Subject: 24 V gear motor for our actuators and curtain drives

Hello,

We build valve actuators, curtain drives and small conveyors, and want one motor for all of them: a 24 V DC motor with a planetary gearbox and its output shaft in line. We need 50,000 a year, at a works cost of about 14 euros each.

Without load it should turn at 200 to 260 rpm, and reverse when the leads are swapped. It must give 0.3 N m continuously on 0.8 A or less, and at least 4 N m for a moment to free a stuck valve. Our driver supplies up to 12 A and cuts a stall after three seconds; a stall must not damage the gears. Belts pull with 70 N across the middle of the shaft, and there can be 25 N along it, either way. We can accept 1.5 degrees of backlash and 0.3 mm of shaft end play.

Our brackets are fixed: a 22 mm bore and four M3 screws on a 28 mm circle, entering 6 mm. The hubs have an 8 mm bore, 7 mm over the flat, and sit from 5 to 18 mm ahead of the bracket's face. Behind that face there is a round space 42 mm across and 105 mm deep, including the connections. We solder on two leads. Please keep it to 450 g.

It runs in dry rooms at 0 to 40 °C and should last 500 running hours before we replace it.

We know you as small-motor makers who assemble by hand with bench presses. New tooling has to pay for itself within two years.

Regards,
Purchasing, actuator division

# The design

## From a stuck valve to a 7 N m gearbox

The stall sets the gears. The winding has a torque constant of 0.035 V s and 2.6 ohm with its brushes, so it stalls cold at 24 / 2.6 = 9.2 A and about 0.32 N m. With 26.85 : 1 and an assumed 90% efficiency per stage, the shaft sees about 7 N m. I size the shaft and everything behind it for that, and the shaft also for 80 N across its middle and 30 N along it.

## Choices that set the layout

| Question | Options | Decision |
|---|---|---|
| Reduction | One stage: even a 42 mm ring has only 84 teeth of module 0.5, so about 8.6 : 1 with an 11-tooth sun, and a motor of at most about 2,250 rpm. Three stages: 73% efficiency and another carrier, planets and pins | Two equal stages, 81% |
| Output support | Plain bush: cheaper, but it needs thrust faces both ways, and its wear tilts the planets | Two 688 ball bearings |
| Magnets | Neodymium: smaller, dearer | Ferrite arcs, for the cost aim |
| Flux path | A can with a side wall about 2.1 mm thick over its full length: roughly 19 g more | 1.21 mm can with a 0.91 mm ring round the magnets |

## Two stages in one ring

Suns have 11 teeth, planets 17 and the ring 46. Each stage gives 1 + 46/11 = 5.18. Sun plus ring is 57, which divides by three, so three planets stand evenly. Both stages share one ring and one tooth form.

At 7 N m each output pin carries 7 / (3 × 0.00725) = 322 N. The planet's centre is 2.5 mm from the carrier, so a 4 mm pin bends at about 130 MPa. Each mesh takes half the force, 161 N. Over 4.7 mm of face, with a form factor of about 0.35, the tooth root sees some 200 MPa. The first stage carries about a fifth, so its planets are 3.3 mm wide instead of 4.8.

The first carrier and second sun are one piece without a bearing. It floats on its meshes, which helps the planets share the load. Two loose 0.3 mm washers keep the planets on their pins.

Teeth are thinned by 0.04 mm and planets have 0.04 mm of play on their pins. Backlash is then (0.08 + 0.04) / 7.25 = 0.95 degrees in the output stage, and 1.1 with the first stage's share.

## Holding the shaft in a short nose

The front bearing sits partly in the 21.9 mm pilot, which saves length. The bearing centres are only 6 mm apart, so 80 N at mid-shaft puts 80 × 16.3 / 6 = 217 N on the front one.

A 1 mm spacer parts the inner rings, and a 0.9 mm shoulder lies between the outer rings. The difference is the end play. Collar, circlip and shim lock the inner stack. The flat section, taken as a 7 mm round, sees about 104 MPa at stall.

## Making the torque

The armature has five coils of 72 turns in 0.3 mm wire. At the rated 0.73 A, two paths give 0.365 / 0.0707 = 5.2 A/mm², modest enough for a closed can. That rating waits for the measured losses: at the 0.88 A calculated for 0.3 N m, it would be 0.44 / 0.0707 = 6.2 A/mm², so the coils' heat must be tested.

The pole flux is 0.035 × 2π / 720 = 0.31 mWb, and half returns each way. Through the can's wall alone, over the magnets' 34 mm, that would be 3.7 T, more than steel carries. The flux ring brings it to about 2.1 T. This is still saturated, though the can beyond the magnets helps. The torque constant must therefore be measured on samples, and the ring made thicker if it falls short of 0.035 V s.

Stops pressed in the can's wall place the magnets. A key on the brush holder enters a notch in the rim, so the brushes are timed without adjustment.

## What each piece is made of, and how

| Pieces | Material | Process | What it asks of the shape |
|---|---|---|---|
| Flange, adapter | Aluminium EN AW-6082 T6 | Turned, milled, drilled, tapped | Fits cut in one chucking |
| Ring gear | 42CrMo4 tube at 30 HRC | Turned, broached, painted outside | Teeth run right through |
| Output carrier, pinion | 42CrMo4 bar at 30 HRC | Turned; pinion hobbed | Press fits without later hardening |
| Output shaft | C45 | Turned, knurled, knurl hardened, ground | Collar for the bearing |
| Planets, sun carrier | 16MnCr5 | Metal injection moulded, case hardened, bores ground | Straight teeth, grinding stock |
| Can, rear plate | DC01 | Pressed, fits turned, zinc plated | Even wall, bend radii |
| Flux ring | DX51D | Blanked, rolled | Open seam |
| Rotor shaft | Stainless 420 | Cut from wire, knurled, hardened, ground | One ground diameter |
| Core | M400-50A | Stamped, interlocked | 0.5 mm sheets |
| Coils | Enamelled copper | Flyer wound, varnished | Open slot mouths |
| Commutator hub, bars | PPS-GF40, copper ETP | Moulded round stamped bars | Roots and claws in the resin |
| Brush holder, core insulators | PA6-GF30 (holder V0) | Injection moulded | Draft |
| Terminals, leaves, washers | Brass C260, phosphor bronze, spring steel | Stamped | One thickness each |
| Magnet spring, spacers | Spring steel, brass C360 | Wire bent; turned | Preload; press fit |

The tooling limit decides the split. Six planets a motor make 300,000 a year, which spreads the moulds' cost and avoids cutting each planet. Flange and adapter need no dies of their own.

Bearings, rollers for pins, screws, circlip, shims, magnets, bronze bushes, PTFE washers, carbons and label are bought.

## Building it at the bench

1. Press the core on the rotor shaft, slide on the insulators and press on the commutator. Wind, solder, varnish, skim the track and balance. Add spacers and thrust washers.
2. Press the front bush into the can, glue in the magnets and wedge them with their spring.
3. Build the brush gear into the holder, and fix this to the rear plate with its bush. Spread the carbons and fit this cap on the armature.
4. Insert both, press the plate home and stake the rim. Add flux ring and pinion.
5. Screw on the adapter, seat the ring, then add a washer, the greased first stage and the second washer.
6. Build shaft, carrier and bearings into the flange. Add the output planets, close the gearbox with four M3 × 25 screws and threadlocker, and apply the label.

## Check against the request

- **Speed, 200 to 260 rpm:** to be tested; about 6,200 / 26.85 = 231 rpm by calculation. The gearbox's drag lowers this, and a weaker field raises it.
- **0.3 N m on 0.8 A:** missed by calculation, at about 0.88 A. The motor must give 0.3 / (26.85 × 0.81) = 0.014 N m, or 0.39 A, and 6,200 rpm without load at 2.6 ohm implies nearly 0.5 A of losses. Losses of 0.25 A, which I think likelier, would give 0.64 A, so they must be measured on samples. Above 0.41 A, the coils need about 80 turns of thinner wire before release, for 0.88 × 72 / 80 = 0.79 A. Speed and stall torque fall by the same tenth, and 231 × 72 / 80 = 208 rpm leaves little for the gearbox's drag, so the new winding must be tested for current, speed and hot stall torque. The model has the 72-turn coils.
- **4 N m for a moment:** about 7 N m cold; to be tested hot, when resistance rises and the magnets weaken.
- **Reversing:** met from rest; the magnets' field stays, so swapped leads turn the torque round.
- **12 A driver:** met at a stall, with 9.2 A, or about 10 A at 0 °C. Missed if the leads are swapped at full speed, when the back voltage adds to the supply and about 18 A would flow; the motor must stop first, and we have to ask the buyer before release whether the driver can wait for that.
- **Stall without damage:** stresses are moderate at 7 N m, but a stall at 0 °C gives about a tenth more; to be tested, with the pinion's wear and its press fit, which alone drives it. A hard stop at full speed also adds the rotor's momentum, which the 7 N m leaves out, so the test must include it. There is no thermal cut-out, so the three-second limit is essential.
- **70 N across, 25 N along:** shaft met, as 80 N × 7.6 mm bends it at about 14 MPa in the 7.6 mm circlip groove, or some 45 MPa with the notch, where C45 bears about 250 MPa in rotating bending; collar and circlip pass the axial load to the shoulder either way. Bearing life to be tested, because the short span raises the load.
- **Backlash, 1.5 degrees:** 1.1 nominal; to be tested.
- **End play, 0.3 mm:** 0.1 mm at the shoulder plus the bearings' own play; to be tested.
- **Bracket and hub:** met, with a 21.9 mm pilot for the 22 mm bore, four M3 threads on 28 mm, and an 8 mm shaft, 7 mm over a flat that runs from 4 to 19 mm ahead of the face. The threads run 9.4 mm deep; a longer screw would press on the ring gear.
- **Space, 42 × 105 mm:** met; 37.6 mm across and 95.1 mm to the terminal tips, which leaves 9.9 mm for the leads to turn. They solder to two 4 mm tabs with 1.8 mm holes.
- **450 g:** met, at about 431 g by calculation. Flange and adapter are aluminium; in steel they would add 58 g and miss it at 489 g. The case screws' heads seat 6.5 mm deep in the flange, which gives them about 4.5 mm of thread in the adapter, one and a half diameters; seated at 5 mm they would have only 3 mm. The bearing seats are H7. Aluminium moves them against the bearings by 16 × 20 × 0.0000115 = 0.004 mm for 20 °C of change, so at 0 °C the tightest seat grips lightly, and heat only loosens the outer rings, which don't turn.
- **500 hours:** to be tested; I estimate 600. Brush force halves over the carbon's 1.6 mm of wear, and the whole motor is then replaced.
- **Dry rooms, 0 to 40 °C:** dry use suits it, as the joints keep grease in but not water out; temperature to be tested.
- **14 euros, and tooling paid back in two years:** not costed; parts, tools and the bench hours for 50,000 a year must be priced before release. Ferrite magnets, moulded planets, bought rollers and one shared ring serve it.

design.py (build123d, millimetres) builds the pieces and their assembly, and ends with product, the parts list, where each made piece names the folder of its shop programs. Its other words: bodies: what moves as one, the first standing still; joins: how the copies of a body hold; joints: a tree, each at 0 in the pose drawn; flexible: thin and springy; couples: gears, screws, belts and cables; order: each copy with the way it comes from, and how far; show: about six seconds of the product at work; stands: false if it is held, hung or bolted down; mounted: what a wall, door or bench holds; planet: wheels on a carrier; in_place: wound, tied or threaded where it sits; yearly: how many are made in a year; spec: the ratings, loads, sizes and flows of such a product; tolerances: datums, sizes and fits that matter, by piece. Part 1 of 2:

FILE: design.py
"""36 mm planetary DC gear motor: 24 V, 230 rpm, two stages, 26.85 : 1.

Each piece is built about the motor's axis, z. Places named *_Z count from the mounting face toward the terminals.
"""
from math import acos, cos, degrees, pi, radians, sin, sqrt, tan

from build123d import *


ON_BASE = (Align.CENTER, Align.CENTER, Align.MIN)
OUTWARD = (Align.MIN, Align.CENTER)
FLIP = Rot(180, 0, 0)
M3, M3_PITCH, M3_CLEAR = 3, 0.5, 3.2
EDGE = 0.3  # broken edges
TIGHT, FIRM, SNUG = 0.02, 0.015, 0.01  # largest interference of the press fits: reamed in soft metal and the pinion; in carrier and resin; ground in hard steel
VOLTS, RATED_AMPS, STALL_NM = 24, 0.73, 7  # the host limits a stall to a few seconds

# Gears: module 0.5, 20 degrees; sun and planet are shifted to the ring's centre distance
MODULE, PRESSURE_ANGLE, THINNING, TIP_CUT = 0.5, 20, 0.04, 0.03
SUN_TEETH, PLANET_TEETH, RING_TEETH = 11, 17, 46
SUN_SHIFT, PLANET_SHIFT = 0.4, 0.16
RING_TIP_D, RING_ROOT_D, RING_LEAD = 22.3, 24.4, 0.6
PLANETS, ORBIT_R = 3, MODULE * (RING_TEETH - PLANET_TEETH) / 2
STAGE_RATIO = 1 + RING_TEETH / SUN_TEETH
CARRIER_D, PIN_D, PLANET_BORE, PINION_L = 21.6, 4, 4.04, 4.3  # the pins are ground rollers, and their lengths set the stack
FIRST_CARRIER_T, FIRST_PIN_L, FIRST_PLANET_L = 2.5, 6, 3.3  # the first stage carries a fifth of the torque
CARRIER_T, PIN_L, PLANET_L = 5, 10, 4.8  # the output stage: each pin is gripped over half its length
WASHER_D, WASHER_HOLE, WASHER_T = 22, 7.8, 0.3
FLOAT, SUN_CLEAR, LEAD_IN = 0.2, 0.5, 0.2  # in each stage of the greased gear stack; ahead of the pinion; on pins and bores

# Gearbox case
CASE_D, FLANGE_L, RING_L, ADAPTER_L = 36, 8.2, 20, 4.1
PILOT_D, PILOT_L = 21.9, 2  # enters a 22 mm bore in the bracket
MOUNT_R, MOUNT_SINK_D, DRILL_POINT = 14, 3.6, 118  # 4 x M3, ISO 261
CASE_SCREW_R, CASE_SCREW_L, CASE_SCREW_ANGLE = 14.75, 25, 45
POCKET_W, POCKET_DEPTH, POCKET_EDGE = 6.5, 6.5, 0.4  # so deep that the case screws grip 4.5 mm of the aluminium adapter
SEAM = 0.1  # the spigots seat, and the ring's lips stand clear
RECESS_D, SPIGOT_D, SPIGOT_L = 34.4, 34.36, 1.2
BEARING_D, BEARING_W, BEARING_RACE_D, BEARING_EDGE = 16, 5, 10.6, 0.2  # 688, ISO 15
SHIELD_CRIMP_D, SHIELD_CRIMP_W = 13.6, 0.4
BEARING_SEAT, JOURNAL_D = 16.01, 8.005  # H7 and k5: only the turning ring is tight
SHOULDER_D, SHOULDER_L = 14.4, 0.9  # between the outer rings
BEARING_GAP = 1  # a spacer between the inner rings stops the press, and leaves 0.1 of end play at the shoulder
MOTOR_SCREW_R, MOTOR_SCREW_L, HEAD_BORE_D, HEAD_FLOOR = 12.5, 6, 6, 2.1

# Output shaft
SHAFT_D, SHAFT_OUT, FLAT_L, OVER_FLAT, FLAT_ANGLE, TIP_CHAMFER = 8, 19, 15, 7, 135, 0.5
GROOVE_D, GROOVE_W, CLIP_T = 7.6, 0.9, 0.8  # DIN 471
SHIM_D, SHIM_T = 10, 0.3  # chosen to fill the room behind the circlip
COLLAR_D, COLLAR_L = 10, 0.4
KNURL_D, CARRIER_BORE = 7.01, 7  # as turned; the knurl's hard crests rise to 7.25 and cut their own grooves

# Motor case, size 555
CAN_D, CAN_L, CAN_CORNER = 35.8, 57, 3.2
CAN_T = 1.21  # 18 gauge
BOSS_D, BOSS_L, BOSS_FILLET = 13, 4.5, 0.6
THREAD_COLLAR_D, THREAD_COLLAR_L = 3.7, 0.9  # as much as the hole's own metal gives: four turns of thread, tightened to 0.6 N m
MOUTH_D, MOUTH_L = 35.6, 3.3
MOUTH_BORE, RIM_L = 34.4, 1.2  # the rear plate is pressed into this bore, down on its steel step
KEY_W, KEY_NOTCH, KEY_NOTCH_L = 2.8, 3, 3.5  # the holder's key, in a notch of the rim, times the brushes to the magnets' stops
STOP_ARC, STOP_DEPTH, SIDE_STOP_L, END_STOP_L = 10, 0.7, 4, 1.4  # half-sheared from the wall, under the flux ring
STAKE_ANGLE, STAKE_W, STAKE_DEPTH = 45, 2.2, 0.7
FLUX_T, FLUX_L, FLUX_SETBACK, FLUX_GRIP, NOTCH_W, NOTCH_L = 0.91, 33.3, 4.2, 0.06, 3, 2.3
FLUX_GAP = 3  # the seam lies over a pole, where no flux crosses it
FLUX_PRELOAD = 7  # degrees: 0.7 under the can's diameter, 100 MPa when fitted
LABEL_W, LABEL_T, LABEL_SETBACK, LABEL_FROM, LABEL_TO, LABEL_CORNER = 19, 0.08, 6.8, 35, 172, 2
PLATE_D, PLATE_T, PLATE_BOSS_L, WINDOW, WINDOW_CORNER = 34.44, 0.91, 4, (2.6, 6.4), 0.5
BUSH_D, BUSH_L = 10.53, 4  # 10.5 r7, bought to the motor's sizes

# Field: two poles, on the line of the brushes
MAGNET_L, MAGNET_ARC, AIR_GAP, GLUE = 34, 135, 0.4, 0.04
SPRING_WIRE, SPRING_LEG, SPRING_GRIP = 1.4, 22, 0.04

# Rotor: five lap coils, each over two teeth, in a closed ring from bar to bar; 0.035 V s, 2.6 ohm with the brushes,
# 6200 rpm at 24 V without load, 9 A at stall
ROTOR_SHAFT_D, ROTOR_SHAFT_L, BUSH_PLAY = 3.175, 69.5, 0.03  # 1/8 inch
ROTOR_KNURL_D, CORE_BORE = 3.3, 3.29  # the knurl is drawn at the wire's size; its crests rise to 3.4 and bite into the core
POLES, CORE_D, CORE_L, CORE_SETBACK = 5, 23, 30, 7.7
CORE_HUB_D, TOOTH_W, SHOE_D, SLOT_MOUTH = 8.6, 3.6, 20.4, 2
INSULATOR_T, INSULATOR_PROUD, INSULATOR_BORE, SLEEVE_D, SLEEVE_L = 1, 0.25, 3.3, 5.4, 4
COIL_END, COIL_WIRE, COIL_TURNS = 3.5, 0.3, 72
COMMUTATOR_D, BAR_T, BAR_L, BAR_GAP, RISER_W, RISER_R = 8, 0.61, 7.8, 0.4, 1.8, 7
SKIM, CLAW_L = 0.1, 1.1  # turned off the track of the finished armature; each bar's end dips into the resin at 45 degrees
HUB_L, HUB_NOSE, HUB_BAND_D, HUB_BAND_L, UNDERCUT = 10.2, 0.5, 10.6, 2.5, 0.25
SPACER_D, SPACER_L, THRUST_D, THRUST_HOLE, THRUST_T = 6, 1.8, 7, 3.2, 0.5
END_PLAY = 0.15  # at each end; the spacers stand clear of the stack, and they and the bushes are pressed to gauges, within 0.05

# Brush gear
HOLDER_D, HOLDER_T, HOLDER_HOLE, SKIRT_L, POST, POST_L, HOLDER_BOSS_L, DRAFT = 33.1, 1.2, 9, 8, (3.5, 7.4), 2, 1.6, 1
PEG_R, PEG_D, PEG_HOLE, PEG_HEAD_D, PEG_HEAD_L = 12.5, 2, 2.1, 3.5, 1  # four pegs, heat-staked over the rear plate
LEAF_T, LEAF_W, LEAF_BEND, LEAF_Y, LEAF_TIP = 0.2, 5.5, 2.5, 8, 3.4
LEAF_PRELOAD = 15  # degrees: about 0.85 N on a new carbon, and half that when it has worn its 1.6 mm
BRUSH, TENON_W, TENON_L = (2.5, 4), 2.6, 2
LIP_W, LIP_L, LIP_BEND, LIP_RELIEF, LIP_GRIP = 2.2, 1.6, 0.6, 0.25, 0.03  # two sprung lips grip the carbon's tenon, with about 5 N

# Terminals
TERMINAL_X, TERMINAL_W, TERMINAL_T, TERMINAL_OUT, TERMINAL_CORNER, TERMINAL_HOLE = 13.75, 4, 0.46, 5.8, 0.9, 1.8
FOOT_W, FOOT_L, EAR_W, EAR_L, SLOT_TIGHT = 6, 6.5, 0.6, 0.8, 0.03

# Places along the axis
RING_Z = FLANGE_L + SEAM
ADAPTER_Z = FLANGE_L + RING_L
MOTOR_Z = ADAPTER_Z + ADAPTER_L
BEARING_Z = [EDGE - PILOT_L, EDGE - PILOT_L + BEARING_W + BEARING_GAP]
SHOULDER_Z = BEARING_Z[1] - SHOULDER_L
GROOVE_Z = BEARING_Z[0] - SHIM_T - CLIP_T
COLLAR_Z = BEARING_Z[1] + BEARING_W
OUTPUT_CARRIER_Z = COLLAR_Z + COLLAR_L
SHAFT_END_Z = OUTPUT_CARRIER_Z + CARRIER_T - FLOAT
FIRST_CARRIER_Z = OUTPUT_CARRIER_Z + PIN_L + FLOAT + WASHER_T
STACK_END_Z = FIRST_CARRIER_Z + FIRST_PIN_L + FLOAT + WASHER_T
REAR_SPIGOT_L = ADAPTER_Z - STACK_END_Z
SUN_L = PIN_L - CARRIER_T + WASHER_T
PINION_Z = FIRST_CARRIER_Z + FIRST_CARRIER_T + SUN_CLEAR
CORE_Z = MOTOR_Z + CORE_SETBACK
MAGNET_Z = CORE_Z + (CORE_L - MAGNET_L) / 2
COMMUTATOR_Z = CORE_Z + CORE_L + INSULATOR_T + SLEEVE_L
ROTOR_KNURL_Z = [CORE_Z + 1, CORE_Z + CORE_L - 1]
SEAT_L = RIM_L + PLATE_T
PLATE_Z = MOTOR_Z + CAN_L - SEAT_L
HOLDER_Z = PLATE_Z - HOLDER_T
BUSH_Z = [MOTOR_Z - BOSS_L, PLATE_Z + PLATE_T + PLATE_BOSS_L - BUSH_L]
THRUST_Z = [BUSH_Z[0] + BUSH_L + END_PLAY, BUSH_Z[1] - END_PLAY - THRUST_T]
SPACER_Z = [THRUST_Z[0] + THRUST_T, THRUST_Z[1] - SPACER_L]
TERMINAL_Z = HOLDER_Z - POST_L
BRUSH_Z = TERMINAL_Z - FOOT_L / 2
TRACK_Z = HUB_BAND_L - HUB_NOSE + EDGE  # on a bar

CAN_BORE = CAN_D - 2 * CAN_T
FLUX_R = (CAN_D - FLUX_GRIP) / 2
AXIS_HEIGHT = FLUX_R + FLUX_T
SPACER_BORE, BUSH_SEAT = ROTOR_SHAFT_D - TIGHT, BUSH_D - 2 * TIGHT
PINION_BORE, HUB_BORE = ROTOR_SHAFT_D - TIGHT, ROTOR_SHAFT_D - FIRM
PIN_HOLE, HARD_PIN_HOLE = PIN_D - FIRM, PIN_D - SNUG
ADAPTER_BORE = BOSS_D + 0.1
LEAF_X = TERMINAL_X - TERMINAL_T / 2
LIP_X = BRUSH[0] / 2 - LIP_GRIP
LIP_ROOT = LIP_X + LEAF_T + LIP_BEND


def polar(r, angle):
    return r * cos(radians(angle)), r * sin(radians(angle))


# The legs of a magnet spring lie in the corners between the can and the magnets' edges
SPRING_SEAT = (CAN_BORE - SPRING_WIRE) / 2
SPRING_X, SPRING_R = polar(SPRING_SEAT, 90 - MAGNET_ARC / 2 - degrees((SPRING_WIRE / 2 - SPRING_GRIP) / SPRING_SEAT))


def flank(teeth, shift, root_d, outer_d, thinning):
    """Radius and half angle of an involute tooth, from its base or root circle to its tip."""
    alpha = radians(PRESSURE_ANGLE)
    base = MODULE * teeth / 2 * cos(alpha)
    half = (pi / 2 + 2 * shift * tan(alpha) - thinning / MODULE) / teeth + tan(alpha) - alpha
    start = max(base, root_d / 2)
    radii = [start + (outer_d / 2 - start) * part for part in (0, 0.2, 0.55, 1)]
    return [(r, degrees(half - tan(acos(base / r)) + acos(base / r))) for r in radii]


def tip_d(teeth, shift):
    return MODULE * (teeth + 2 + 2 * shift) - 2 * TIP_CUT


def gear_section(teeth, shift, root_d=None, outer_d=None, thinning=THINNING):
    outer_d = outer_d or tip_d(teeth, shift)
    root_d = root_d or MODULE * (teeth - 2.5 + 2 * shift)
    side = flank(teeth, shift, root_d, outer_d, thinning)
    (foot_r, foot), (_, land), pitch = side[0], side[-1], 360 / teeth
    with BuildLine() as tooth:
        for hand in (-1, 1):
            Spline([polar(r, hand * half) for r, half in side])
        CenterArc((0, 0), outer_d / 2, -land, 2 * land)
        ThreePointArc(polar(foot_r, foot), polar(root_d / 2, pitch / 2), polar(foot_r, pitch - foot))  # a round root
    return Face(Wire([place * edge for place in PolarLocations(0, teeth) for edge in tooth.edges()]))


def ring_section():
    """The opening in the ring gear: its gaps are the teeth of this outline."""
    return gear_section(RING_TEETH, PLANET_SHIFT, RING_TIP_D, RING_ROOT_D, -THINNING)


def sector(inner_r, outer_r, angle, gap=0):
    """Part of an annulus about +x; its sides stand back by half the gap."""
    apex = gap / 2 / sin(radians(angle / 2))
    x, y = polar(4 * outer_r, angle / 2)
    with BuildSketch() as section:
        Circle(outer_r)
        Circle(inner_r, mode=Mode.SUBTRACT)
        Polygon((apex, 0), (apex + x, -y), (apex + x, y), align=None, mode=Mode.INTERSECT)
    return section.sketch


def tube(outer_d, inner_d, length, edge=0):
    with BuildPart() as ring:
        Cylinder(outer_d / 2, length, align=ON_BASE)
        Hole(inner_d / 2)
        if edge:
            chamfer(ring.edges().filter_by(GeomType.CIRCLE), edge)
    return ring.part


def circles(part, z, *diameters):
    """The round edges about the axis at a height."""
    return [e for e in part.edges().filter_by(GeomType.CIRCLE)
            if (e.arc_center - Vector(0, 0, z)).length < 0.01 and any(abs(2 * e.radius - d) < 0.01 for d in diameters)]


def corner(sketch, x, y):
    return sketch.vertices().sort_by_distance((x, y, 0))[0]


def gear(teeth, shift, length, *leading_ends):
    """A spur gear on z = 0. Its teeth are chamfered at the ends that slide into mesh."""
    blank_d = tip_d(teeth, shift) + 2 * TIP_CUT
    with BuildPart() as wheel:
        Cylinder(blank_d / 2, length, align=ON_BASE)
        chamfer([edge for z in leading_ends for edge in circles(wheel, z, blank_d)], EDGE + TIP_CUT)
        extrude(gear_section(teeth, shift), amount=length, mode=Mode.INTERSECT)
    return wheel.part


MOUNT_HOLES = PolarLocations(MOUNT_R, 4)
CASE_SCREWS = PolarLocations(CASE_SCREW_R, 4, CASE_SCREW_ANGLE)
MOTOR_SCREWS = PolarLocations(MOTOR_SCREW_R, 2)
PINS = PolarLocations(ORBIT_R, PLANETS, rotate=False)
TERMINALS = PolarLocations(TERMINAL_X, 2)
PEGS = PolarLocations(PEG_R, 4, 45)


# ---- Gearbox

def make_flange():
    back = FLANGE_L + SPIGOT_L
    with BuildPart() as flange:
        Cylinder(CASE_D / 2, FLANGE_L, align=ON_BASE)
        Cylinder(SPIGOT_D / 2, back, align=ON_BASE)
        with Locations((0, 0, -PILOT_L)):
            Cylinder(PILOT_D / 2, PILOT_L, align=ON_BASE)
        Hole(BEARING_SEAT / 2)
        add(Pos(0, 0, SHOULDER_Z) * tube(PILOT_D, SHOULDER_D, SHOULDER_L))
        chamfer(circles(flange, -PILOT_L, PILOT_D, BEARING_SEAT) + circles(flange, 0, CASE_D) + circles(flange, FLANGE_L, CASE_D)
                + circles(flange, back, SPIGOT_D, BEARING_SEAT), EDGE)
        for width, depth, taper in ((POCKET_W, POCKET_DEPTH, 0), (POCKET_W + 2 * POCKET_EDGE, POCKET_EDGE, 45)):  # pockets, and their eased edges
            with BuildSketch():
                with CASE_SCREWS:
                    Circle(width / 2)
                    Rectangle(width, width, align=OUTWARD)
            extrude(amount=depth, taper=taper, mode=Mode.SUBTRACT)
        with Locations(*CASE_SCREWS):
            Hole(M3_CLEAR / 2)
        with Locations(*[p * FLIP for p in MOUNT_HOLES]):
            CounterSinkHole(M3 / 2, MOUNT_SINK_D / 2, counter_sink_angle=DRILL_POINT)
    return flange.part


def make_ring_gear():
    length = RING_L - 2 * SEAM
    with BuildPart() as ring:
        Cylinder(CASE_D / 2, length, align=ON_BASE)
        Cylinder(RECESS_D / 2, SPIGOT_L - SEAM, align=ON_BASE, mode=Mode.SUBTRACT)
        with Locations((0, 0, STACK_END_Z - RING_Z)):
            Cylinder(RECESS_D / 2, REAR_SPIGOT_L, align=ON_BASE, mode=Mode.SUBTRACT)
        extrude(ring_section(), amount=length, mode=Mode.SUBTRACT)
        with Locations((0, 0, SPIGOT_L - SEAM)):  # leads the planets in
            Cone(RING_TIP_D / 2 + RING_LEAD, RING_TIP_D / 2 - RING_LEAD, 2 * RING_LEAD, align=ON_BASE, mode=Mode.SUBTRACT)
        with Locations(*CASE_SCREWS):
            Hole(M3_CLEAR / 2)
    return ring.part


def make_adapter():
    with BuildPart() as adapter:
        Cylinder(CASE_D / 2, ADAPTER_L, align=ON_BASE)
        with Locations((0, 0, -REAR_SPIGOT_L)):
            Cylinder(SPIGOT_D / 2, REAR_SPIGOT_L, align=ON_BASE)
        Hole(ADAPTER_BORE / 2)  # centres on the motor's boss
        chamfer(circles(adapter, -REAR_SPIGOT_L, SPIGOT_D) + circles(adapter, ADAPTER_L, CASE_D), EDGE)
        chamfer(circles(adapter, ADAPTER_L, ADAPTER_BORE), BOSS_FILLET)
        with Locations(*CASE_SCREWS):
            Hole(M3 / 2)
        with Locations(*[Pos(0, 0, -REAR_SPIGOT_L) * p * FLIP for p in MOTOR_SCREWS]):
            CounterBoreHole(M3_CLEAR / 2, HEAD_BORE_D / 2, REAR_SPIGOT_L + ADAPTER_L - HEAD_FLOOR)
    return adapter.part


def make_output_shaft():
    with BuildPart() as shaft:
        with Locations((0, 0, -SHAFT_OUT)):
            Cylinder(SHAFT_D / 2, SHAFT_OUT + COLLAR_Z, align=ON_BASE)
        with Locations((0, 0, GROOVE_Z)):
            Cylinder(JOURNAL_D / 2, COLLAR_Z - GROOVE_Z, align=ON_BASE)
        with Locations((0, 0, COLLAR_Z)):
            Cylinder(COLLAR_D / 2, COLLAR_L, align=ON_BASE)
            Cylinder(KNURL_D / 2, SHAFT_END_Z - COLLAR_Z, align=ON_BASE)  # knurled into the carrier
        chamfer(circles(shaft, -SHAFT_OUT, SHAFT_D), TIP_CHAMFER)
        chamfer(circles(shaft, SHAFT_END_Z, KNURL_D), EDGE)
        add(Pos(0, 0, GROOVE_Z) * tube(COLLAR_D, GROOVE_D, GROOVE_W), mode=Mode.SUBTRACT)
        with Locations((OVER_FLAT - SHAFT_D / 2, 0, -SHAFT_OUT)):
            Box(SHAFT_D, SHAFT_D, FLAT_L, align=(*OUTWARD, Align.MIN), mode=Mode.SUBTRACT)
    return shaft.part


def make_output_carrier():
    with BuildPart() as carrier:
        Cylinder(CARRIER_D / 2, CARRIER_T, align=ON_BASE)
        Hole(CARRIER_BORE / 2)
        chamfer(circles(carrier, 0, CARRIER_BORE), EDGE)
        with Locations(*PINS):
            Hole(PIN_HOLE / 2)
    return carrier.part


def make_sun_carrier(stock=0):  # the first carrier and the second sun in one
    with BuildPart() as carrier:
        Cylinder(CARRIER_D / 2, FIRST_CARRIER_T, align=ON_BASE)
        add(Pos(0, 0, -SUN_L) * gear(SUN_TEETH, SUN_SHIFT, SUN_L, 0))
        with Locations(*PINS):
            Hole((HARD_PIN_HOLE - stock) / 2)
    return carrier.part


def make_planet(length=PLANET_L, stock=0):
    bore = PLANET_BORE - stock
    with BuildPart() as planet:
        add(gear(PLANET_TEETH, PLANET_SHIFT, length, 0, length))
        Hole(bore / 2)
        chamfer(circles(planet, 0, bore) + circles(planet, length, bore), LEAD_IN + stock / 2)
    return planet.part


def make_pinion():
    with BuildPart() as pinion:
        add(gear(SUN_TEETH, SUN_SHIFT, PINION_L, 0))
        Hole(PINION_BORE / 2)
    return pinion.part


def make_separator():
    return tube(WASHER_D, WASHER_HOLE, WASHER_T)


# ---- Motor case and field

def necked_wall(outer_r, thickness, neck_l, bore=BUSH_SEAT):
    """Half section of a flat wall on z = 0, with a neck toward -z that takes a bush."""
    bore_r = bore / 2
    neck_r = BOSS_D / 2 - CAN_T + thickness
    with BuildSketch() as wall:
        Polygon((bore_r, -neck_l), (neck_r, -neck_l), (neck_r, 0), (outer_r, 0), (outer_r, thickness), (bore_r, thickness), align=None)
        fillet(corner(wall, neck_r, 0), BOSS_FILLET)
        fillet(corner(wall, bore_r, thickness), BOSS_FILLET + thickness)
    return wall.sketch


def can_section(length=CAN_L, bore=BUSH_SEAT):
    r = CAN_D / 2
    with BuildSketch() as section:
        add(necked_wall(r, CAN_T, BOSS_L, bore))
        with Locations((r - CAN_T, 0)):
            Rectangle(CAN_T, length, align=Align.MIN)
        fillet(corner(section, r, 0), CAN_CORNER)
        fillet(corner(section, r - CAN_T, CAN_T), CAN_CORNER - CAN_T)
    return section.sketch


# Two stops ahead of each magnet, and two at its edge in the gap on +x: place, angle, length
MAGNET_STOPS = [(MAGNET_Z - END_STOP_L, 45 + 90 * k, END_STOP_L) for k in range(4)] + [
    (z, hand * (180 - MAGNET_ARC - STOP_ARC) / 2, SIDE_STOP_L)
    for z in (MAGNET_Z + SIDE_STOP_L, MAGNET_Z + MAGNET_L - 2 * SIDE_STOP_L) for hand in (-1, 1)]


def make_can(staked=True):
    with BuildPart() as can:
        revolve(Plane.XZ * can_section(), Axis.Z)
        add(Pos(0, 0, CAN_L - MOUTH_L) * tube(CASE_D, MOUTH_D, MOUTH_L), mode=Mode.SUBTRACT)
        with Locations((0, 0, CAN_L - SEAT_L)):
            Cylinder(MOUTH_BORE / 2, SEAT_L, align=ON_BASE, mode=Mode.SUBTRACT)
        with Locations((0, 0, CAN_L - KEY_NOTCH_L)):
            Box(CAN_D, KEY_NOTCH, KEY_NOTCH_L, align=(*OUTWARD, Align.MIN), mode=Mode.SUBTRACT)
        with Locations(*MOTOR_SCREWS):
            Cylinder(THREAD_COLLAR_D / 2, CAN_T + THREAD_COLLAR_L, align=ON_BASE)
            Hole(M3 / 2, CAN_CORNER)
        if staked:
            for z, turn, length in MAGNET_STOPS:
                place = Pos(0, 0, z - MOTOR_Z) * Rot(0, 0, turn)
                extrude(place * sector(CAN_BORE / 2 - STOP_DEPTH, CAN_D / 2 - STOP_DEPTH, STOP_ARC), amount=length)
                extrude(place * sector(CAN_D / 2 - STOP_DEPTH, CASE_D, STOP_ARC), amount=length, mode=Mode.SUBTRACT)
            lug_t = RIM_L - STAKE_DEPTH  # four bits of the rim are driven in over the rear plate
            reach = STAKE_DEPTH * (MOUTH_D - MOUTH_BORE) / 2 / lug_t
            with Locations((0, 0, CAN_L - RIM_L)):
                with PolarLocations(MOUTH_BORE / 2 - reach, 4, STAKE_ANGLE):
                    Box(reach + 0.2, STAKE_W, lug_t, align=(*OUTWARD, Align.MIN))
                    with Locations((0, 0, lug_t)):
                        Box(3 * reach, STAKE_W, STAKE_DEPTH, align=(*OUTWARD, Align.MIN), mode=Mode.SUBTRACT)
    return can.part


def make_flux_ring():  # mild steel, for the flux; split, and rolled smaller than the can, which it grips
    with BuildPart() as ring:
        add(tube(2 * (FLUX_R + FLUX_T), 2 * FLUX_R, FLUX_L))
        Box(CAN_D, FLUX_GAP, FLUX_L, align=(*OUTWARD, Align.MIN), mode=Mode.SUBTRACT)
        Box(NOTCH_W, CAN_D, NOTCH_L, align=(Align.CENTER, Align.MAX, Align.MIN), mode=Mode.SUBTRACT)
    return ring.part


def make_label():
    r, arc = FLUX_R + FLUX_T, LABEL_TO - LABEL_FROM
    with BuildPart() as label:
        extrude(sector(r, r + LABEL_T, arc), amount=LABEL_W)
        with BuildSketch(*[Plane.YZ.rotated((0, 0, hand * arc / 2)) for hand in (-1, 1)]):
            Rectangle(2 * LABEL_CORNER, LABEL_W, align=(Align.CENTER, Align.MIN))
            with Locations((-LABEL_W / 2, LABEL_W / 2), (LABEL_W / 2, LABEL_W / 2)):
                RectangleRounded(LABEL_W, LABEL_W, LABEL_CORNER, mode=Mode.SUBTRACT)
        extrude(amount=CAN_D, mode=Mode.SUBTRACT)
    return label.part


def make_rear_plate():  # its neck points to -z
    with BuildPart() as plate:
        revolve(Plane.XZ * necked_wall(PLATE_D / 2, PLATE_T, PLATE_BOSS_L), Axis.Z)
        with BuildSketch():
            with Locations(*TERMINALS):
                RectangleRounded(*WINDOW, WINDOW_CORNER)
            with Locations(*PEGS):
                Circle(PEG_HOLE / 2)
        extrude(amount=PLATE_T, mode=Mode.SUBTRACT)
    return plate.part


def make_magnet_spring():  # a hairpin in the other gap, which pushes the magnets against their stops
    with BuildPart() as spring:
        with BuildLine(Plane.YZ):
            Line((-SPRING_R, SPRING_LEG), (-SPRING_R, 0))
            ThreePointArc((-SPRING_R, 0), (0, -SPRING_R), (SPRING_R, 0))
            Line((SPRING_R, 0), (SPRING_R, SPRING_LEG))
        with BuildSketch(Plane.XY.offset(SPRING_LEG)):
            with Locations((0, -SPRING_R)):
                Circle(SPRING_WIRE / 2)
        sweep()
    return spring.part


# ---- Rotor

def make_rotor_shaft():
    with BuildPart() as shaft:
        Cylinder(ROTOR_SHAFT_D / 2, ROTOR_SHAFT_L, align=ON_BASE)
        chamfer(shaft.edges().filter_by(GeomType.CIRCLE), EDGE)
        with Locations((0, 0, ROTOR_KNURL_Z[0] - PINION_Z)):  # knurled under the core only
            Cylinder(ROTOR_KNURL_D / 2, ROTOR_KNURL_Z[1] - ROTOR_KNURL_Z[0], align=ON_BASE)
    return shaft.part


def lamination(proud=0):
    """Five T-shaped teeth; 'proud' widens the metal into the slots."""
    slot = sector(CORE_HUB_D / 2 + proud, SHOE_D / 2 - proud, 360 / POLES, TOOTH_W + 2 * proud)
    with BuildSketch() as section:
        Circle(CORE_D / 2 - proud)
        with PolarLocations(0, POLES, 180 / POLES):
            add(slot, mode=Mode.SUBTRACT)
        with PolarLocations(SHOE_D / 2, POLES, 180 / POLES):
            Rectangle(CORE_D - SHOE_D + 1, SLOT_MOUTH, mode=Mode.SUBTRACT)
    return section.sketch


def make_core():
    with BuildPart() as core:
        extrude(lamination(), amount=CORE_L)
        Hole(CORE_BORE / 2)
    return core.part


def make_insulator():  # holds the wire off the core's edges
    with BuildPart() as insulator:
        extrude(lamination(INSULATOR_PROUD), amount=INSULATOR_T)
        with BuildSketch(Plane.XY.offset(INSULATOR_T)):
            Circle(SLEEVE_D / 2)
        extrude(amount=SLEEVE_L, taper=DRAFT)
        Hole(INSULATOR_BORE / 2)
    return insulator.part


def make_coil():
    """The lap winding, one wire, as the room that it fills. Each coil runs from one tooth's bar, round that tooth and the next,
    to the next tooth's bar; so two coils share each slot, and cross at the ends"""
    half, outer_r = CORE_L / 2 + INSULATOR_T, SHOE_D / 2 - INSULATOR_PROUD
    with BuildPart() as coil:
        Cylinder(outer_r, 2 * (half + COIL_END))
        fillet(coil.edges().filter_by(GeomType.CIRCLE), COIL_END / 2)
        with Locations((0, 0, half + COIL_END)):  # the leads fan in to the risers; between two coils the wire is looped on one
            Cone(outer_r - COIL_END / 2, RISER_R, SLEEVE_L + HUB_NOSE - COIL_END, align=ON_BASE)
        Hole(SLEEVE_D / 2)
        with Locations((0, 0, half + SLEEVE_L)):
            Cylinder(HUB_BAND_D / 2, HUB_BAND_L, align=ON_BASE, mode=Mode.SUBTRACT)
        with BuildSketch():
            Circle(CORE_HUB_D / 2 + INSULATOR_PROUD)
            with PolarLocations(0, POLES):
                Rectangle(CORE_D, TOOTH_W + 2 * INSULATOR_PROUD, align=OUTWARD)
        extrude(amount=half, both=True, mode=Mode.SUBTRACT)
    return coil.part


def bar_section(riser_r=RISER_R, claw_l=CLAW_L):
    r = COMMUTATOR_D / 2 + SKIM
    knee, (tip_r, tip_z), slant = BAR_L - BAR_T * tan(radians(22.5)), (r - claw_l, BAR_L + claw_l), BAR_T / sqrt(2)
    with BuildSketch() as section:
        Polygon((r - BAR_T, 0), (riser_r, 0), (riser_r, BAR_T), (r, BAR_T), (r, BAR_L), (tip_r, tip_z), (tip_r - slant, tip_z - slant),
                (r - BAR_T, knee), align=None)
        fillet([corner(section, r, BAR_T), corner(section, r - BAR_T, knee)], BAR_T)
        fillet([corner(section, r - BAR_T, 0), corner(section, r, BAR_L)], 2 * BAR_T)
    return section.sketch


def make_bar(skimmed=True):  # a commutator bar with its riser and its claw
    with BuildPart() as bar:
        with BuildSketch(Plane.XY.offset(2 * BAR_T)):
            add(sector(HUB_BORE / 2, COMMUTATOR_D, 360 / POLES, BAR_GAP))
        extrude(amount=BAR_L - 3 * BAR_T)
        Box(RISER_R, RISER_W, HUB_L, align=(*OUTWARD, Align.MIN))
        revolve(Plane.XZ * bar_section(), Axis.Z, mode=Mode.INTERSECT)
        if skimmed:
            add(Pos(0, 0, TRACK_Z) * tube(HUB_BAND_D, COMMUTATOR_D, BAR_L), mode=Mode.SUBTRACT)
    return bar.part


BARS = [Pos(0, 0, HUB_NOSE) * Rot(0, 0, k * 360 / POLES) for k in range(POLES)]  # in line with the teeth


def make_commutator_hub():  # holds each bar by root and claw; its closed end keeps them 2.5 mm from the spacer
    bar = make_bar()
    with BuildPart() as hub:
        Cylinder(COMMUTATOR_D / 2 - UNDERCUT, HUB_L, align=ON_BASE)
        Cylinder(HUB_BAND_D / 2, HUB_BAND_L, align=ON_BASE)
        Hole(HUB_BORE / 2)
        add([place * bar for place in BARS], mode=Mode.SUBTRACT)
    return hub.part


def make_spacer():
    return tube(SPACER_D, SPACER_BORE, SPACER_L)


# ---- Brush gear

def make_brush_holder(staked=True):  # hangs on the rear plate, and carries none of its load
    skirt_r = HOLDER_D / 2
    with BuildPart() as holder:
        with BuildSketch():
            Circle(skirt_r)
            Circle(skirt_r - HOLDER_T, mode=Mode.SUBTRACT)
        extrude(amount=-SKIRT_L, taper=DRAFT)
        Cylinder(skirt_r, HOLDER_T, align=ON_BASE)
        Box(MOUTH_D / 2 - 0.1, KEY_W, HOLDER_T, align=(*OUTWARD, Align.MIN))
        fillet(circles(holder, 0, 2 * (skirt_r - HOLDER_T)), HOLDER_T / 2)
        Hole(HOLDER_HOLE / 2)
        with BuildSketch():  # posts that the terminals' feet seat on
            with PolarLocations(TERMINAL_X - WINDOW[0] / 2, 2):
                Rectangle(*POST, align=OUTWARD)
        extrude(amount=-POST_L)
        with BuildSketch(Plane.XY.offset(HOLDER_T)):  # bosses that insulate the terminals from the rear plate
            with Locations(*TERMINALS):
                RectangleRounded(WINDOW[0] - 0.1, WINDOW[1] - 0.1, WINDOW_CORNER)
        extrude(amount=HOLDER_BOSS_L)
        with Locations(*TERMINALS):
            Box(TERMINAL_T - SLOT_TIGHT, TERMINAL_W - SLOT_TIGHT, SKIRT_L, mode=Mode.SUBTRACT)
        with Locations(*[Pos(0, 0, HOLDER_T + PLATE_T) * p for p in PEGS]):
            Cylinder(PEG_D / 2, PLATE_T, align=(Align.CENTER, Align.CENTER, Align.MAX))
            if staked:
                Cylinder(PEG_HEAD_D / 2, PEG_HEAD_L, align=ON_BASE)
            else:
                Cylinder(PEG_D / 2, PEG_HEAD_L * (PEG_HEAD_D / PEG_D) ** 2, align=ON_BASE)
    return holder.part


TERMINAL_L = MOTOR_Z + CAN_L + TERMINAL_OUT - TERMINAL_Z
TERMINAL_HOLE_AT = TERMINAL_L - TERMINAL_W / 2


def make_terminal(staked=True):  # flat in x and y: the foot below y = 0, the solder tab above
    with BuildPart() as terminal:
        with BuildSketch() as outline:
            Rectangle(FOOT_W, FOOT_L, align=(Align.CENTER, Align.MAX))
            Rectangle(TERMINAL_W, TERMINAL_L, align=(Align.CENTER, Align.MIN))
            chamfer(outline.vertices().group_by(Axis.Y)[-1], TERMINAL_CORNER)
            with Locations((0, TERMINAL_HOLE_AT)):
                Circle(TERMINAL_HOLE / 2, mode=Mode.SUBTRACT)
            if staked:  # an ear is driven out of each edge, down onto the holder's boss
                with Locations((0, POST_L + HOLDER_T + HOLDER_BOSS_L + EAR_L / 2)):
                    Rectangle(TERMINAL_W + 2 * EAR_W, EAR_L)
                    with Locations(*[(hand * (TERMINAL_W - EAR_W) / 2, EAR_L) for hand in (-1, 1)]):
                        Rectangle(EAR_W, EAR_L, mode=Mode.SUBTRACT)
        extrude(amount=TERMINAL_T)
    return terminal.part


def make_brush_leaf():  # from the terminal's foot round to the carbon on +y
    with BuildPart() as leaf:
        with BuildSketch() as section:
            Polygon((LEAF_X, -FOOT_W / 2), (LEAF_X, LEAF_Y + LEAF_T), (-LEAF_TIP, LEAF_Y + LEAF_T), (-LEAF_TIP, LEAF_Y),
                    (LEAF_X - LEAF_T, LEAF_Y), (LEAF_X - LEAF_T, -FOOT_W / 2), align=None)
            fillet(corner(section, LEAF_X, LEAF_Y + LEAF_T), LEAF_BEND + LEAF_T)
            fillet(corner(section, LEAF_X - LEAF_T, LEAF_Y), LEAF_BEND)
        extrude(amount=LEAF_W / 2, both=True)
        with Locations((0, LEAF_Y)):
            Box(2 * LIP_ROOT, TENON_L, LIP_W + 2 * LIP_RELIEF, mode=Mode.SUBTRACT)
        with BuildSketch(Pos(0, LEAF_Y)) as lips:  # bent up from the window's own metal
            Polygon((LIP_X, 0), (LIP_ROOT + LIP_RELIEF, 0), (LIP_ROOT + LIP_RELIEF, LEAF_T), (LIP_X + LEAF_T, LEAF_T), (LIP_X + LEAF_T, LIP_L),
                    (LIP_X, LIP_L), align=None)
            fillet(corner(lips, LIP_X, 0), LIP_BEND + LEAF_T)
            fillet(corner(lips, LIP_X + LEAF_T, LEAF_T), LIP_BEND)
            mirror(about=Plane.YZ)
        extrude(amount=LIP_W / 2, both=True)
    return leaf.part


# ---- Bought parts

def make_magnet():
    with BuildPart() as magnet:
        extrude(sector(CORE_D / 2 + AIR_GAP, CAN_BORE / 2 - GLUE, MAGNET_ARC), amount=MAGNET_L)
    return magnet.part


def make_brush():
    with BuildPart() as brush:
        Box(BRUSH[0], LEAF_Y, BRUSH[1], align=(Align.CENTER, Align.MIN, Align.CENTER))
        Box(BRUSH[0], LEAF_Y + TENON_L, TENON_W, align=(Align.CENTER, Align.MIN, Align.CENTER))
        Cylinder(COMMUTATOR_D / 2, BRUSH[1], mode=Mode.SUBTRACT)
    return brush.part


def make_screw(length):  # ISO 4762 M3
    with BuildPart() as screw:
        Cylinder(5.5 / 2, M3, align=ON_BASE)
        with Locations((0, 0, -length)):
            Cylinder(M3 / 2, length, align=ON_BASE)
        chamfer(circles(screw, M3, 5.5) + circles(screw, -length, M3), EDGE)
        with BuildSketch(Plane.XY.offset(M3)):
            RegularPolygon(2.5 / 2, 6, major_radius=False)
        extrude(amount=-1.65, mode=Mode.SUBTRACT)
    return screw.part


def make_bearing_inner():
    return tube(BEARING_RACE_D, SHAFT_D, BEARING_W, BEARING_EDGE)


def make_bearing_outer():  # with its shields
    with BuildPart() as ring:
        add(tube(BEARING_D, BEARING_RACE_D + 0.1, BEARING_W, BEARING_EDGE))
        with Locations((0, 0, 0), (0, 0, BEARING_W - EDGE)):
            Cylinder(SHOULDER_D / 2, EDGE, align=ON_BASE, mode=Mode.SUBTRACT)
        with Locations((0, 0, EDGE), (0, 0, BEARING_W - EDGE)):  # the shields' rolled rims
            Torus(SHIELD_CRIMP_D / 2, SHIELD_CRIMP_W / 2)
    return ring.part


def make_circlip():  # DIN 471, 8 x 0.8, its lugs on +x
    inner, band, lug, lug_w, gap, hole = GROOVE_D / 2, 1.5, 3.2, 2.4, 1.8, 1.2
    across = (gap + lug_w) / 2
    with BuildPart() as clip:
        with BuildSketch() as flat:
            with Locations((-0.2 * band, 0)):
                Circle(inner + 0.8 * band)
            with GridLocations(0, 2 * across, 1, 2):
                Rectangle(2 * inner + lug, lug_w, align=OUTWARD)
            Circle(inner + lug, mode=Mode.INTERSECT)
            Circle(inner, mode=Mode.SUBTRACT)
            Rectangle(2 * inner + lug, gap, align=OUTWARD, mode=Mode.SUBTRACT)
            fillet(flat.vertices(), 0.2)
            with Locations((sqrt((inner + lug - hole) ** 2 - across**2), 0)):
                with GridLocations(0, 2 * across, 1, 2):
                    Circle(hole / 2, mode=Mode.SUBTRACT)
        extrude(amount=CLIP_T)
    return clip.part


def make_pin(length):
    with BuildPart() as pin:
        Cylinder(PIN_D / 2, length, align=ON_BASE)
        chamfer(pin.edges().filter_by(GeomType.CIRCLE), LEAD_IN)
    return pin.part


def make_shim(thickness):
    return tube(SHIM_D, SHAFT_D + 0.05, thickness)


def make_bush():
    return tube(BUSH_D, ROTOR_SHAFT_D + BUSH_PLAY, BUSH_L, 0.2)


def make_thrust_washer():
    return tube(THRUST_D, THRUST_HOLE, THRUST_T)


def at(z, turn=0):
    """A place on the axis, which lies along +x of the product."""
    return Plane((z, 0, AXIS_HEIGHT), x_dir=(0, 1, 0), z_dir=(1, 0, 0)).location * Rot(0, 0, turn)

FIRST_PINS, OUTPUT_PINS = ([at(z) * pin for pin in PINS] for z in (FIRST_CARRIER_Z, OUTPUT_CARRIER_Z))
FIRST_PLANETS, OUTPUT_PLANETS = (
    [pin * Pos(0, 0, carrier_t + FLOAT / 2) * Rot(0, 0, k * 360 / PLANETS * (1 + SUN_TEETH / PLANET_TEETH)) for k, pin in enumerate(pins)]
    for pins, carrier_t in ((FIRST_PINS, FIRST_CARRIER_T), (OUTPUT_PINS, CARRIER_T)))

if __name__ == "__main__":
    first_planet, planet, first_pin, pin = make_planet(FIRST_PLANET_L), make_planet(), make_pin(FIRST_PIN_L), make_pin(PIN_L)
    case_screw, motor_screw = make_screw(CASE_SCREW_L), make_screw(MOTOR_SCREW_L)
    inner, outer, bush, thrust, spacer = make_bearing_inner(), make_bearing_outer(), make_bush(), make_thrust_washer(), make_spacer()
    separator, magnet, insulator, bar = make_separator(), make_magnet(), make_insulator(), make_bar()
    terminal, leaf, brush = make_terminal(), make_brush_leaf(), make_brush()
    assembly = Compound(children=[
        at(0) * make_flange(),  # Front flange-1
        at(RING_Z) * make_ring_gear(),  # Ring gear-1
        at(ADAPTER_Z) * make_adapter(),  # Adapter-1
        *[at(POCKET_DEPTH) * p * FLIP * case_screw for p in CASE_SCREWS],  # Case screw
        *[at(MOTOR_Z - HEAD_FLOOR) * p * FLIP * motor_screw for p in MOTOR_SCREWS],  # Motor screw
        at(0, FLAT_ANGLE) * make_output_shaft(),  # Output shaft-1
        *[at(z) * inner for z in BEARING_Z],  # Bearing inner ring
        *[at(z) * outer for z in BEARING_Z],  # Bearing outer ring
        at(BEARING_Z[0] + BEARING_W) * make_shim(BEARING_GAP),  # Bearing spacer-1
        at(BEARING_Z[0] - SHIM_T) * make_shim(SHIM_T),  # Shim-1
        at(GROOVE_Z, FLAT_ANGLE) * make_circlip(),  # Circlip-1
        at(OUTPUT_CARRIER_Z) * make_output_carrier(),  # Output carrier-1
        at(FIRST_CARRIER_Z) * make_sun_carrier(),  # Sun carrier-1
        *[p * first_pin for p in FIRST_PINS],  # First planet pin
        *[p * first_planet for p in FIRST_PLANETS],  # First planet
        *[p * pin for p in OUTPUT_PINS],  # Planet pin
        *[p * planet for p in OUTPUT_PLANETS],  # Planet
        *[at(z - WASHER_T) * separator for z in (STACK_END_Z, FIRST_CARRIER_Z)],  # Separator washer
        at(PINION_Z) * make_pinion(),  # Pinion-1
        at(MOTOR_Z) * make_can(),  # Can-1
        at(MOTOR_Z + FLUX_SETBACK, 270) * make_flux_ring(),  # Flux ring-1
        at(MOTOR_Z + FLUX_SETBACK + LABEL_SETBACK, (LABEL_FROM + LABEL_TO) / 2) * make_label(),  # Label-1
        *[at(MAGNET_Z, turn) * magnet for turn in (90, 270)],  # Magnet
        at(MAGNET_Z + (MAGNET_L - SPRING_LEG) / 2, 180) * Pos(SPRING_X, 0) * make_magnet_spring(),  # Magnet spring-1
        *[at(z) * bush for z in BUSH_Z],  # Bush
        at(PINION_Z) * make_rotor_shaft(),  # Rotor shaft-1
        at(CORE_Z) * make_core(),  # Core-1
        *[p * insulator for p in (at(CORE_Z) * FLIP, at(CORE_Z + CORE_L))],  # Core insulator
        at(CORE_Z + CORE_L / 2) * make_coil(),  # Coil-1
        at(COMMUTATOR_Z) * make_commutator_hub(),  # Commutator hub-1
        *[at(COMMUTATOR_Z) * p * bar for p in BARS],  # Commutator bar
        *[at(z) * spacer for z in SPACER_Z],  # Spacer
        *[at(z) * thrust for z in THRUST_Z],  # Thrust washer
        at(HOLDER_Z) * make_brush_holder(),  # Brush holder-1
        at(PLATE_Z + PLATE_T) * FLIP * make_rear_plate(),  # Rear plate-1
        *[at(TERMINAL_Z, turn) * Plane.YZ.offset(LEAF_X).location * terminal for turn in (0, 180)],  # Terminal
        *[at(BRUSH_Z, turn) * leaf for turn in (0, 180)],  # Brush leaf
        *[at(BRUSH_Z, turn) * brush for turn in (0, 180)],  # Carbon brush
    ])


def copies(name, *numbers):
    return [f"{name}-{n}" for n in numbers]


def made(folder, material, finish, **more):
    return {"folder": folder, "material": material, "finish": finish, **more}


def tapped(places, start, end):
    return [{"male": False, "d": M3, "pitch": M3_PITCH, "from": [p.position.X, p.position.Y, start], "to": [p.position.X, p.position.Y, end]}
            for p in places]


def hinge(name, on, place):
    return {"name": name, "type": "hinge", "on": on, "moves": name, "at": list(place.position), "axis": [1, 0, 0]}


def put(names, way, travel=40):
    return {"put": names, "from": way, "travel": travel}


FRONT, REAR = [-1, 0, 0], [1, 0, 0]
THREE, FIVE = range(1, PLANETS + 1), range(1, POLES + 1)
PLANET_SPIN = -SUN_TEETH / PLANET_TEETH * (1 - 1 / STAGE_RATIO)  # on its pin, a turn of its sun

product = {
    "name": "36 mm planetary DC gear motor, 24 V, 230 rpm",
    "yearly": 50000,
    "pieces": {
        "Front flange": made("front_flange", "aluminium EN AW-6082 T6", "aluminium", threads=tapped(MOUNT_HOLES, 0, FLANGE_L + SPIGOT_L)),
        "Ring gear": made("ring_gear", "alloy steel 42CrMo4", "#16309c paint", inside="steel"),
        "Adapter": made("adapter", "aluminium EN AW-6082 T6", "aluminium", threads=tapped(CASE_SCREWS, -REAR_SPIGOT_L, ADAPTER_L)),
        "Output shaft": made("output_shaft", "steel C45", "steel"),
        "Output carrier": made("output_carrier", "alloy steel 42CrMo4", "steel"),
        "Sun carrier": made("sun_carrier", "case-hardening steel 16MnCr5", "steel"),
        "First planet": made("first_planet", "case-hardening steel 16MnCr5", "steel"),
        "Planet": made("planet", "case-hardening steel 16MnCr5", "steel"),
        "Pinion": made("pinion", "alloy steel 42CrMo4", "steel"),
        "Separator washer": made("separator_washer", "spring steel", "steel"),
        "Can": made("can", "steel DC01", "zinc steel", set=True, threads=tapped(MOTOR_SCREWS, 0, CAN_T + THREAD_COLLAR_L)),
        "Flux ring": made("flux_ring", "galvanised steel DX51D", "zinc steel"),
        "Rear plate": made("rear_plate", "steel DC01", "zinc steel"),
        "Magnet spring": made("magnet_spring", "spring steel", "steel", flexible=True),
        "Rotor shaft": made("rotor_shaft", "stainless steel 420", "steel"),
        "Core": made("core", "electrical steel M400-50A", "steel"),
        "Core insulator": made("core_insulator", "PA6-GF30", "#e6dcb4 plastic"),
        "Coil": made("coil", "copper winding", "copper"),
        "Commutator hub": made("commutator_hub", "PPS-GF40", "#4a3424 plastic"),
        "Commutator bar": made("commutator_bar", "copper ETP", "copper"),
        "Spacer": made("spacer", "brass C360", "brass"),
        "Brush holder": made("brush_holder", "PA6-GF30 V0", "#e6dcb4 plastic", set=True),
        "Terminal": made("terminal", "brass C260", "brass", set=True),
        "Brush leaf": made("brush_leaf", "phosphor bronze", "bronze", flexible=True),
        "Case screw": {"bought": f"ISO4762 M3x{CASE_SCREW_L}", "finish": "blackened steel"},
        "Motor screw": {"bought": f"ISO4762 M3x{MOTOR_SCREW_L}", "finish": "blackened steel"},
        "Bearing inner ring": {"bought": "BEARING 688"},
        "Bearing outer ring": {"bought": "BEARING 688"},
        "Bearing spacer": {"bought": "shim ring 8 x 10 x 1, steel", "material": "steel strip, cold rolled", "finish": "steel", "grams": 0.22},
        "Shim": {"bought": "shim ring 8 x 10 x 0.3, steel", "material": "steel strip, cold rolled", "finish": "steel", "grams": 0.065},
        "Circlip": {"bought": "shaft circlip DIN 471 8 x 0.8, groove 7.6 x 0.9", "material": "spring steel",
                    "finish": "blackened spring steel", "grams": 0.235, "flexible": True},
        **{name: {"bought": f"cylindrical roller {PIN_D} x {length}, hardened and ground", "material": "bearing steel 100Cr6, 60 HRC",
                  "finish": "ground steel", "grams": grams}
           for name, length, grams in (("First planet pin", FIRST_PIN_L, 0.59), ("Planet pin", PIN_L, 0.98))},
        "Magnet": {"bought": "ferrite arc magnet for size 555, 33.3 x 23.8 x 34, 135 degrees, magnetised across its wall",
                   "material": "ferrite magnet", "finish": "dark grey ceramic", "grams": 26.6},
        "Bush": {"bought": "sintered bronze bush 3.175 x 10.5 x 4", "material": "sintered bronze SINT-A50, oil-soaked",
                 "finish": "bronze", "grams": 2.1},
        "Thrust washer": {"bought": "ptfe washer M3, 3.2 x 7 x 0.5", "material": "ptfe", "finish": "white plastic", "grams": 0.033},
        "Carbon brush": {"bought": "motor carbon brush 2.5 x 4 x 6, for a leaf", "material": "copper graphite",
                         "finish": "dark grey carbon", "grams": 0.15},
        "Label": {"bought": "self-adhesive rating label 45 x 19", "material": "polyester film", "finish": "#dcdce0 plastic", "grams": 0.1},
    },
    "bodies": {  # washers and shim lie loose and captive; each counts with a neighbour
        "frame": ["Front flange-1"],
        "rotor": ["Rotor shaft-1", "Pinion-1", "Core-1", "Commutator hub-1", *copies("Core insulator", 1, 2), "Coil-1",
                  *copies("Commutator bar", *FIVE), *copies("Spacer", 1, 2), *copies("Thrust washer", 1, 2)],
        "carrier": ["Sun carrier-1", *copies("First planet pin", *THREE), "Separator washer-2"],
        "output": ["Output shaft-1", "Output carrier-1", *copies("Planet pin", *THREE), *copies("Bearing inner ring", 1, 2),
                   "Bearing spacer-1", "Shim-1", "Circlip-1"],
        **{f"first planet {n}": [f"First planet-{n}"] for n in THREE},
        **{f"planet {n}": [f"Planet-{n}"] for n in THREE},
    },
    "joins": [
        *[[f"Bearing inner ring-{n}", "Output shaft-1", "press"] for n in (1, 2)],
        ["Output carrier-1", "Output shaft-1", "press"],
        *[[screw, "Adapter-1", "glue"] for screw in copies("Case screw", 1, 2, 3, 4)],  # medium threadlocker
        *[[screw, "Can-1", "glue"] for screw in copies("Motor screw", 1, 2)],  # medium threadlocker
        ["Circlip-1", "Output shaft-1", "snap"],
        *[[f"First planet pin-{n}", "Sun carrier-1", "press"] for n in THREE],
        *[[f"Planet pin-{n}", "Output carrier-1", "press"] for n in THREE],
        *[[name, "Rotor shaft-1", "press"] for name in ["Pinion-1", "Core-1", "Commutator hub-1", *copies("Spacer", 1, 2)]],
        *[["Commutator hub-1", f"Commutator bar-{n}", "overmould"] for n in FIVE],
        # the wire binds the insulators to the core, and varnish sets them all
        *[[name, f"Core insulator-{n}", "glue"] for name in ("Core-1", "Coil-1") for n in (1, 2)],
        *[["Coil-1", f"Commutator bar-{n}", "solder"] for n in FIVE],
        ["Bush-1", "Can-1", "press"],
        ["Bush-2", "Rear plate-1", "press"],
        ["Flux ring-1", "Can-1", "press"],  # sprung open, it grips by its own spring
        ["Label-1", "Flux ring-1", "glue"],
        ["Rear plate-1", "Can-1", "press"],
        ["Can-1", "Rear plate-1", "stake"],
        ["Brush holder-1", "Rear plate-1", "stake"],
        *[[f"Magnet-{n}", "Can-1", "glue"] for n in (1, 2)],
        *[["Magnet spring-1", f"Magnet-{n}", "magnet"] for n in (1, 2)],  # it clings to them, and is wedged between them by its own spring
        *[[f"Terminal-{n}", "Brush holder-1", how] for n in (1, 2) for how in ("press", "stake")],
        *[[f"Brush leaf-{n}", f"Terminal-{n}", "weld"] for n in (1, 2)],
        *[[f"Carbon brush-{n}", f"Brush leaf-{n}", "press"] for n in (1, 2)],
    ],
    "joints": [
        hinge("rotor", "frame", at(CORE_Z)),
        hinge("carrier", "frame", at(FIRST_CARRIER_Z)),  # it has no bearing, and floats on its meshes
        hinge("output", "frame", at(BEARING_Z[1])),
        *[hinge(f"first planet {n}", "carrier", p) for n, p in zip(THREE, FIRST_PLANETS)],
        *[hinge(f"planet {n}", "output", p) for n, p in zip(THREE, OUTPUT_PLANETS)],
    ],
    "couples": [
        {"follows": "carrier", "drive": "rotor", "ratio": 1 / STAGE_RATIO, "between": ["First planet-1", "Pinion-1"], "planet": True},
        {"follows": "output", "drive": "carrier", "ratio": 1 / STAGE_RATIO, "between": ["Planet-1", "Sun carrier-1"], "planet": True},
        *[{"follows": f"{name.lower()} {n}", "drive": drive, "ratio": PLANET_SPIN, "between": [f"{name}-{n}", sun], "planet": True}
          for name, drive, sun in (("First planet", "rotor", "Pinion-1"), ("Planet", "carrier", "Sun carrier-1")) for n in THREE],
    ],
    "order": [
        # the bars stand in the mould, and the hub is moulded round them
        {"group": "commutator", "steps": [{"put": copies("Commutator bar", *FIVE)}, put(["Commutator hub-1"], FRONT)]},
        {"group": "armature", "steps": [
            {"put": ["Rotor shaft-1"]},
            put(["Core-1"], FRONT, 60),
            put(["Core insulator-1"], FRONT),
            put(["Core insulator-2"], REAR),
            put(["@commutator"], REAR),
            {"put": ["Coil-1"], "in_place": "wound"},  # then the armature is soldered, varnished, skimmed on its track, and balanced with putty
            put(["Spacer-1"], FRONT), put(["Thrust washer-1"], FRONT),  # the spacers go to a gauge over their outer faces
            put(["Spacer-2"], REAR), put(["Thrust washer-2"], REAR)]},
        *[{"group": f"brush {n}", "steps": [
            {"put": [f"Terminal-{n}"]}, put([f"Brush leaf-{n}"], FRONT), put([f"Carbon brush-{n}"], [0, 0, way], 5)]}
          for n, way in ((1, -1), (2, 1))],
        {"group": "holder", "steps": [{"put": ["Brush holder-1"]}, put(["@brush 1"], FRONT), put(["@brush 2"], FRONT)]},
        # each bush goes in on a sizing mandrel, whose stop bears on the face where plate and can will meet
        {"group": "end cap", "steps": [{"put": ["Rear plate-1"]}, put(["Bush-2"], FRONT), put(["@holder"], FRONT)]},
        {"group": "capped armature", "steps": [{"put": ["@armature"]}, put(["@end cap"], REAR)]},  # a fork holds the carbons apart
        # the planets go on their pins in plain view, and grease keeps them there; the grease is not drawn
        {"group": "first stage", "steps": [
            {"put": ["Sun carrier-1"]}, put(copies("First planet pin", *THREE), REAR), put(copies("First planet", *THREE), REAR)]},
        {"group": "shaft", "steps": [
            {"put": ["Output shaft-1"]}, put(["Output carrier-1"], REAR), put(copies("Planet pin", *THREE), REAR),
            put(["Bearing outer ring-2", "Bearing inner ring-2"], FRONT), put(["Bearing spacer-1"], FRONT)]},
        {"group": "head", "steps": [
            {"put": ["Front flange-1"]},
            put(["@shaft"], REAR),
            put(["Bearing outer ring-1", "Bearing inner ring-1"], FRONT),  # by its inner ring, with the shaft's end on the anvil
            put(["Shim-1"], FRONT), put(["Circlip-1"], FRONT),
            put(copies("Planet", *THREE), REAR)]},
        {"put": ["Can-1"]},
        put(["Bush-1"], REAR, 70),
        put(copies("Magnet", 1, 2), REAR, 60),
        put(["Magnet spring-1"], REAR, 60),
        put(["@capped armature"], REAR, 75),
        put(["Flux ring-1"], FRONT, 55),
        put(["Pinion-1"], FRONT),
        put(["Adapter-1"], FRONT),
        put(copies("Motor screw", 1, 2), FRONT),
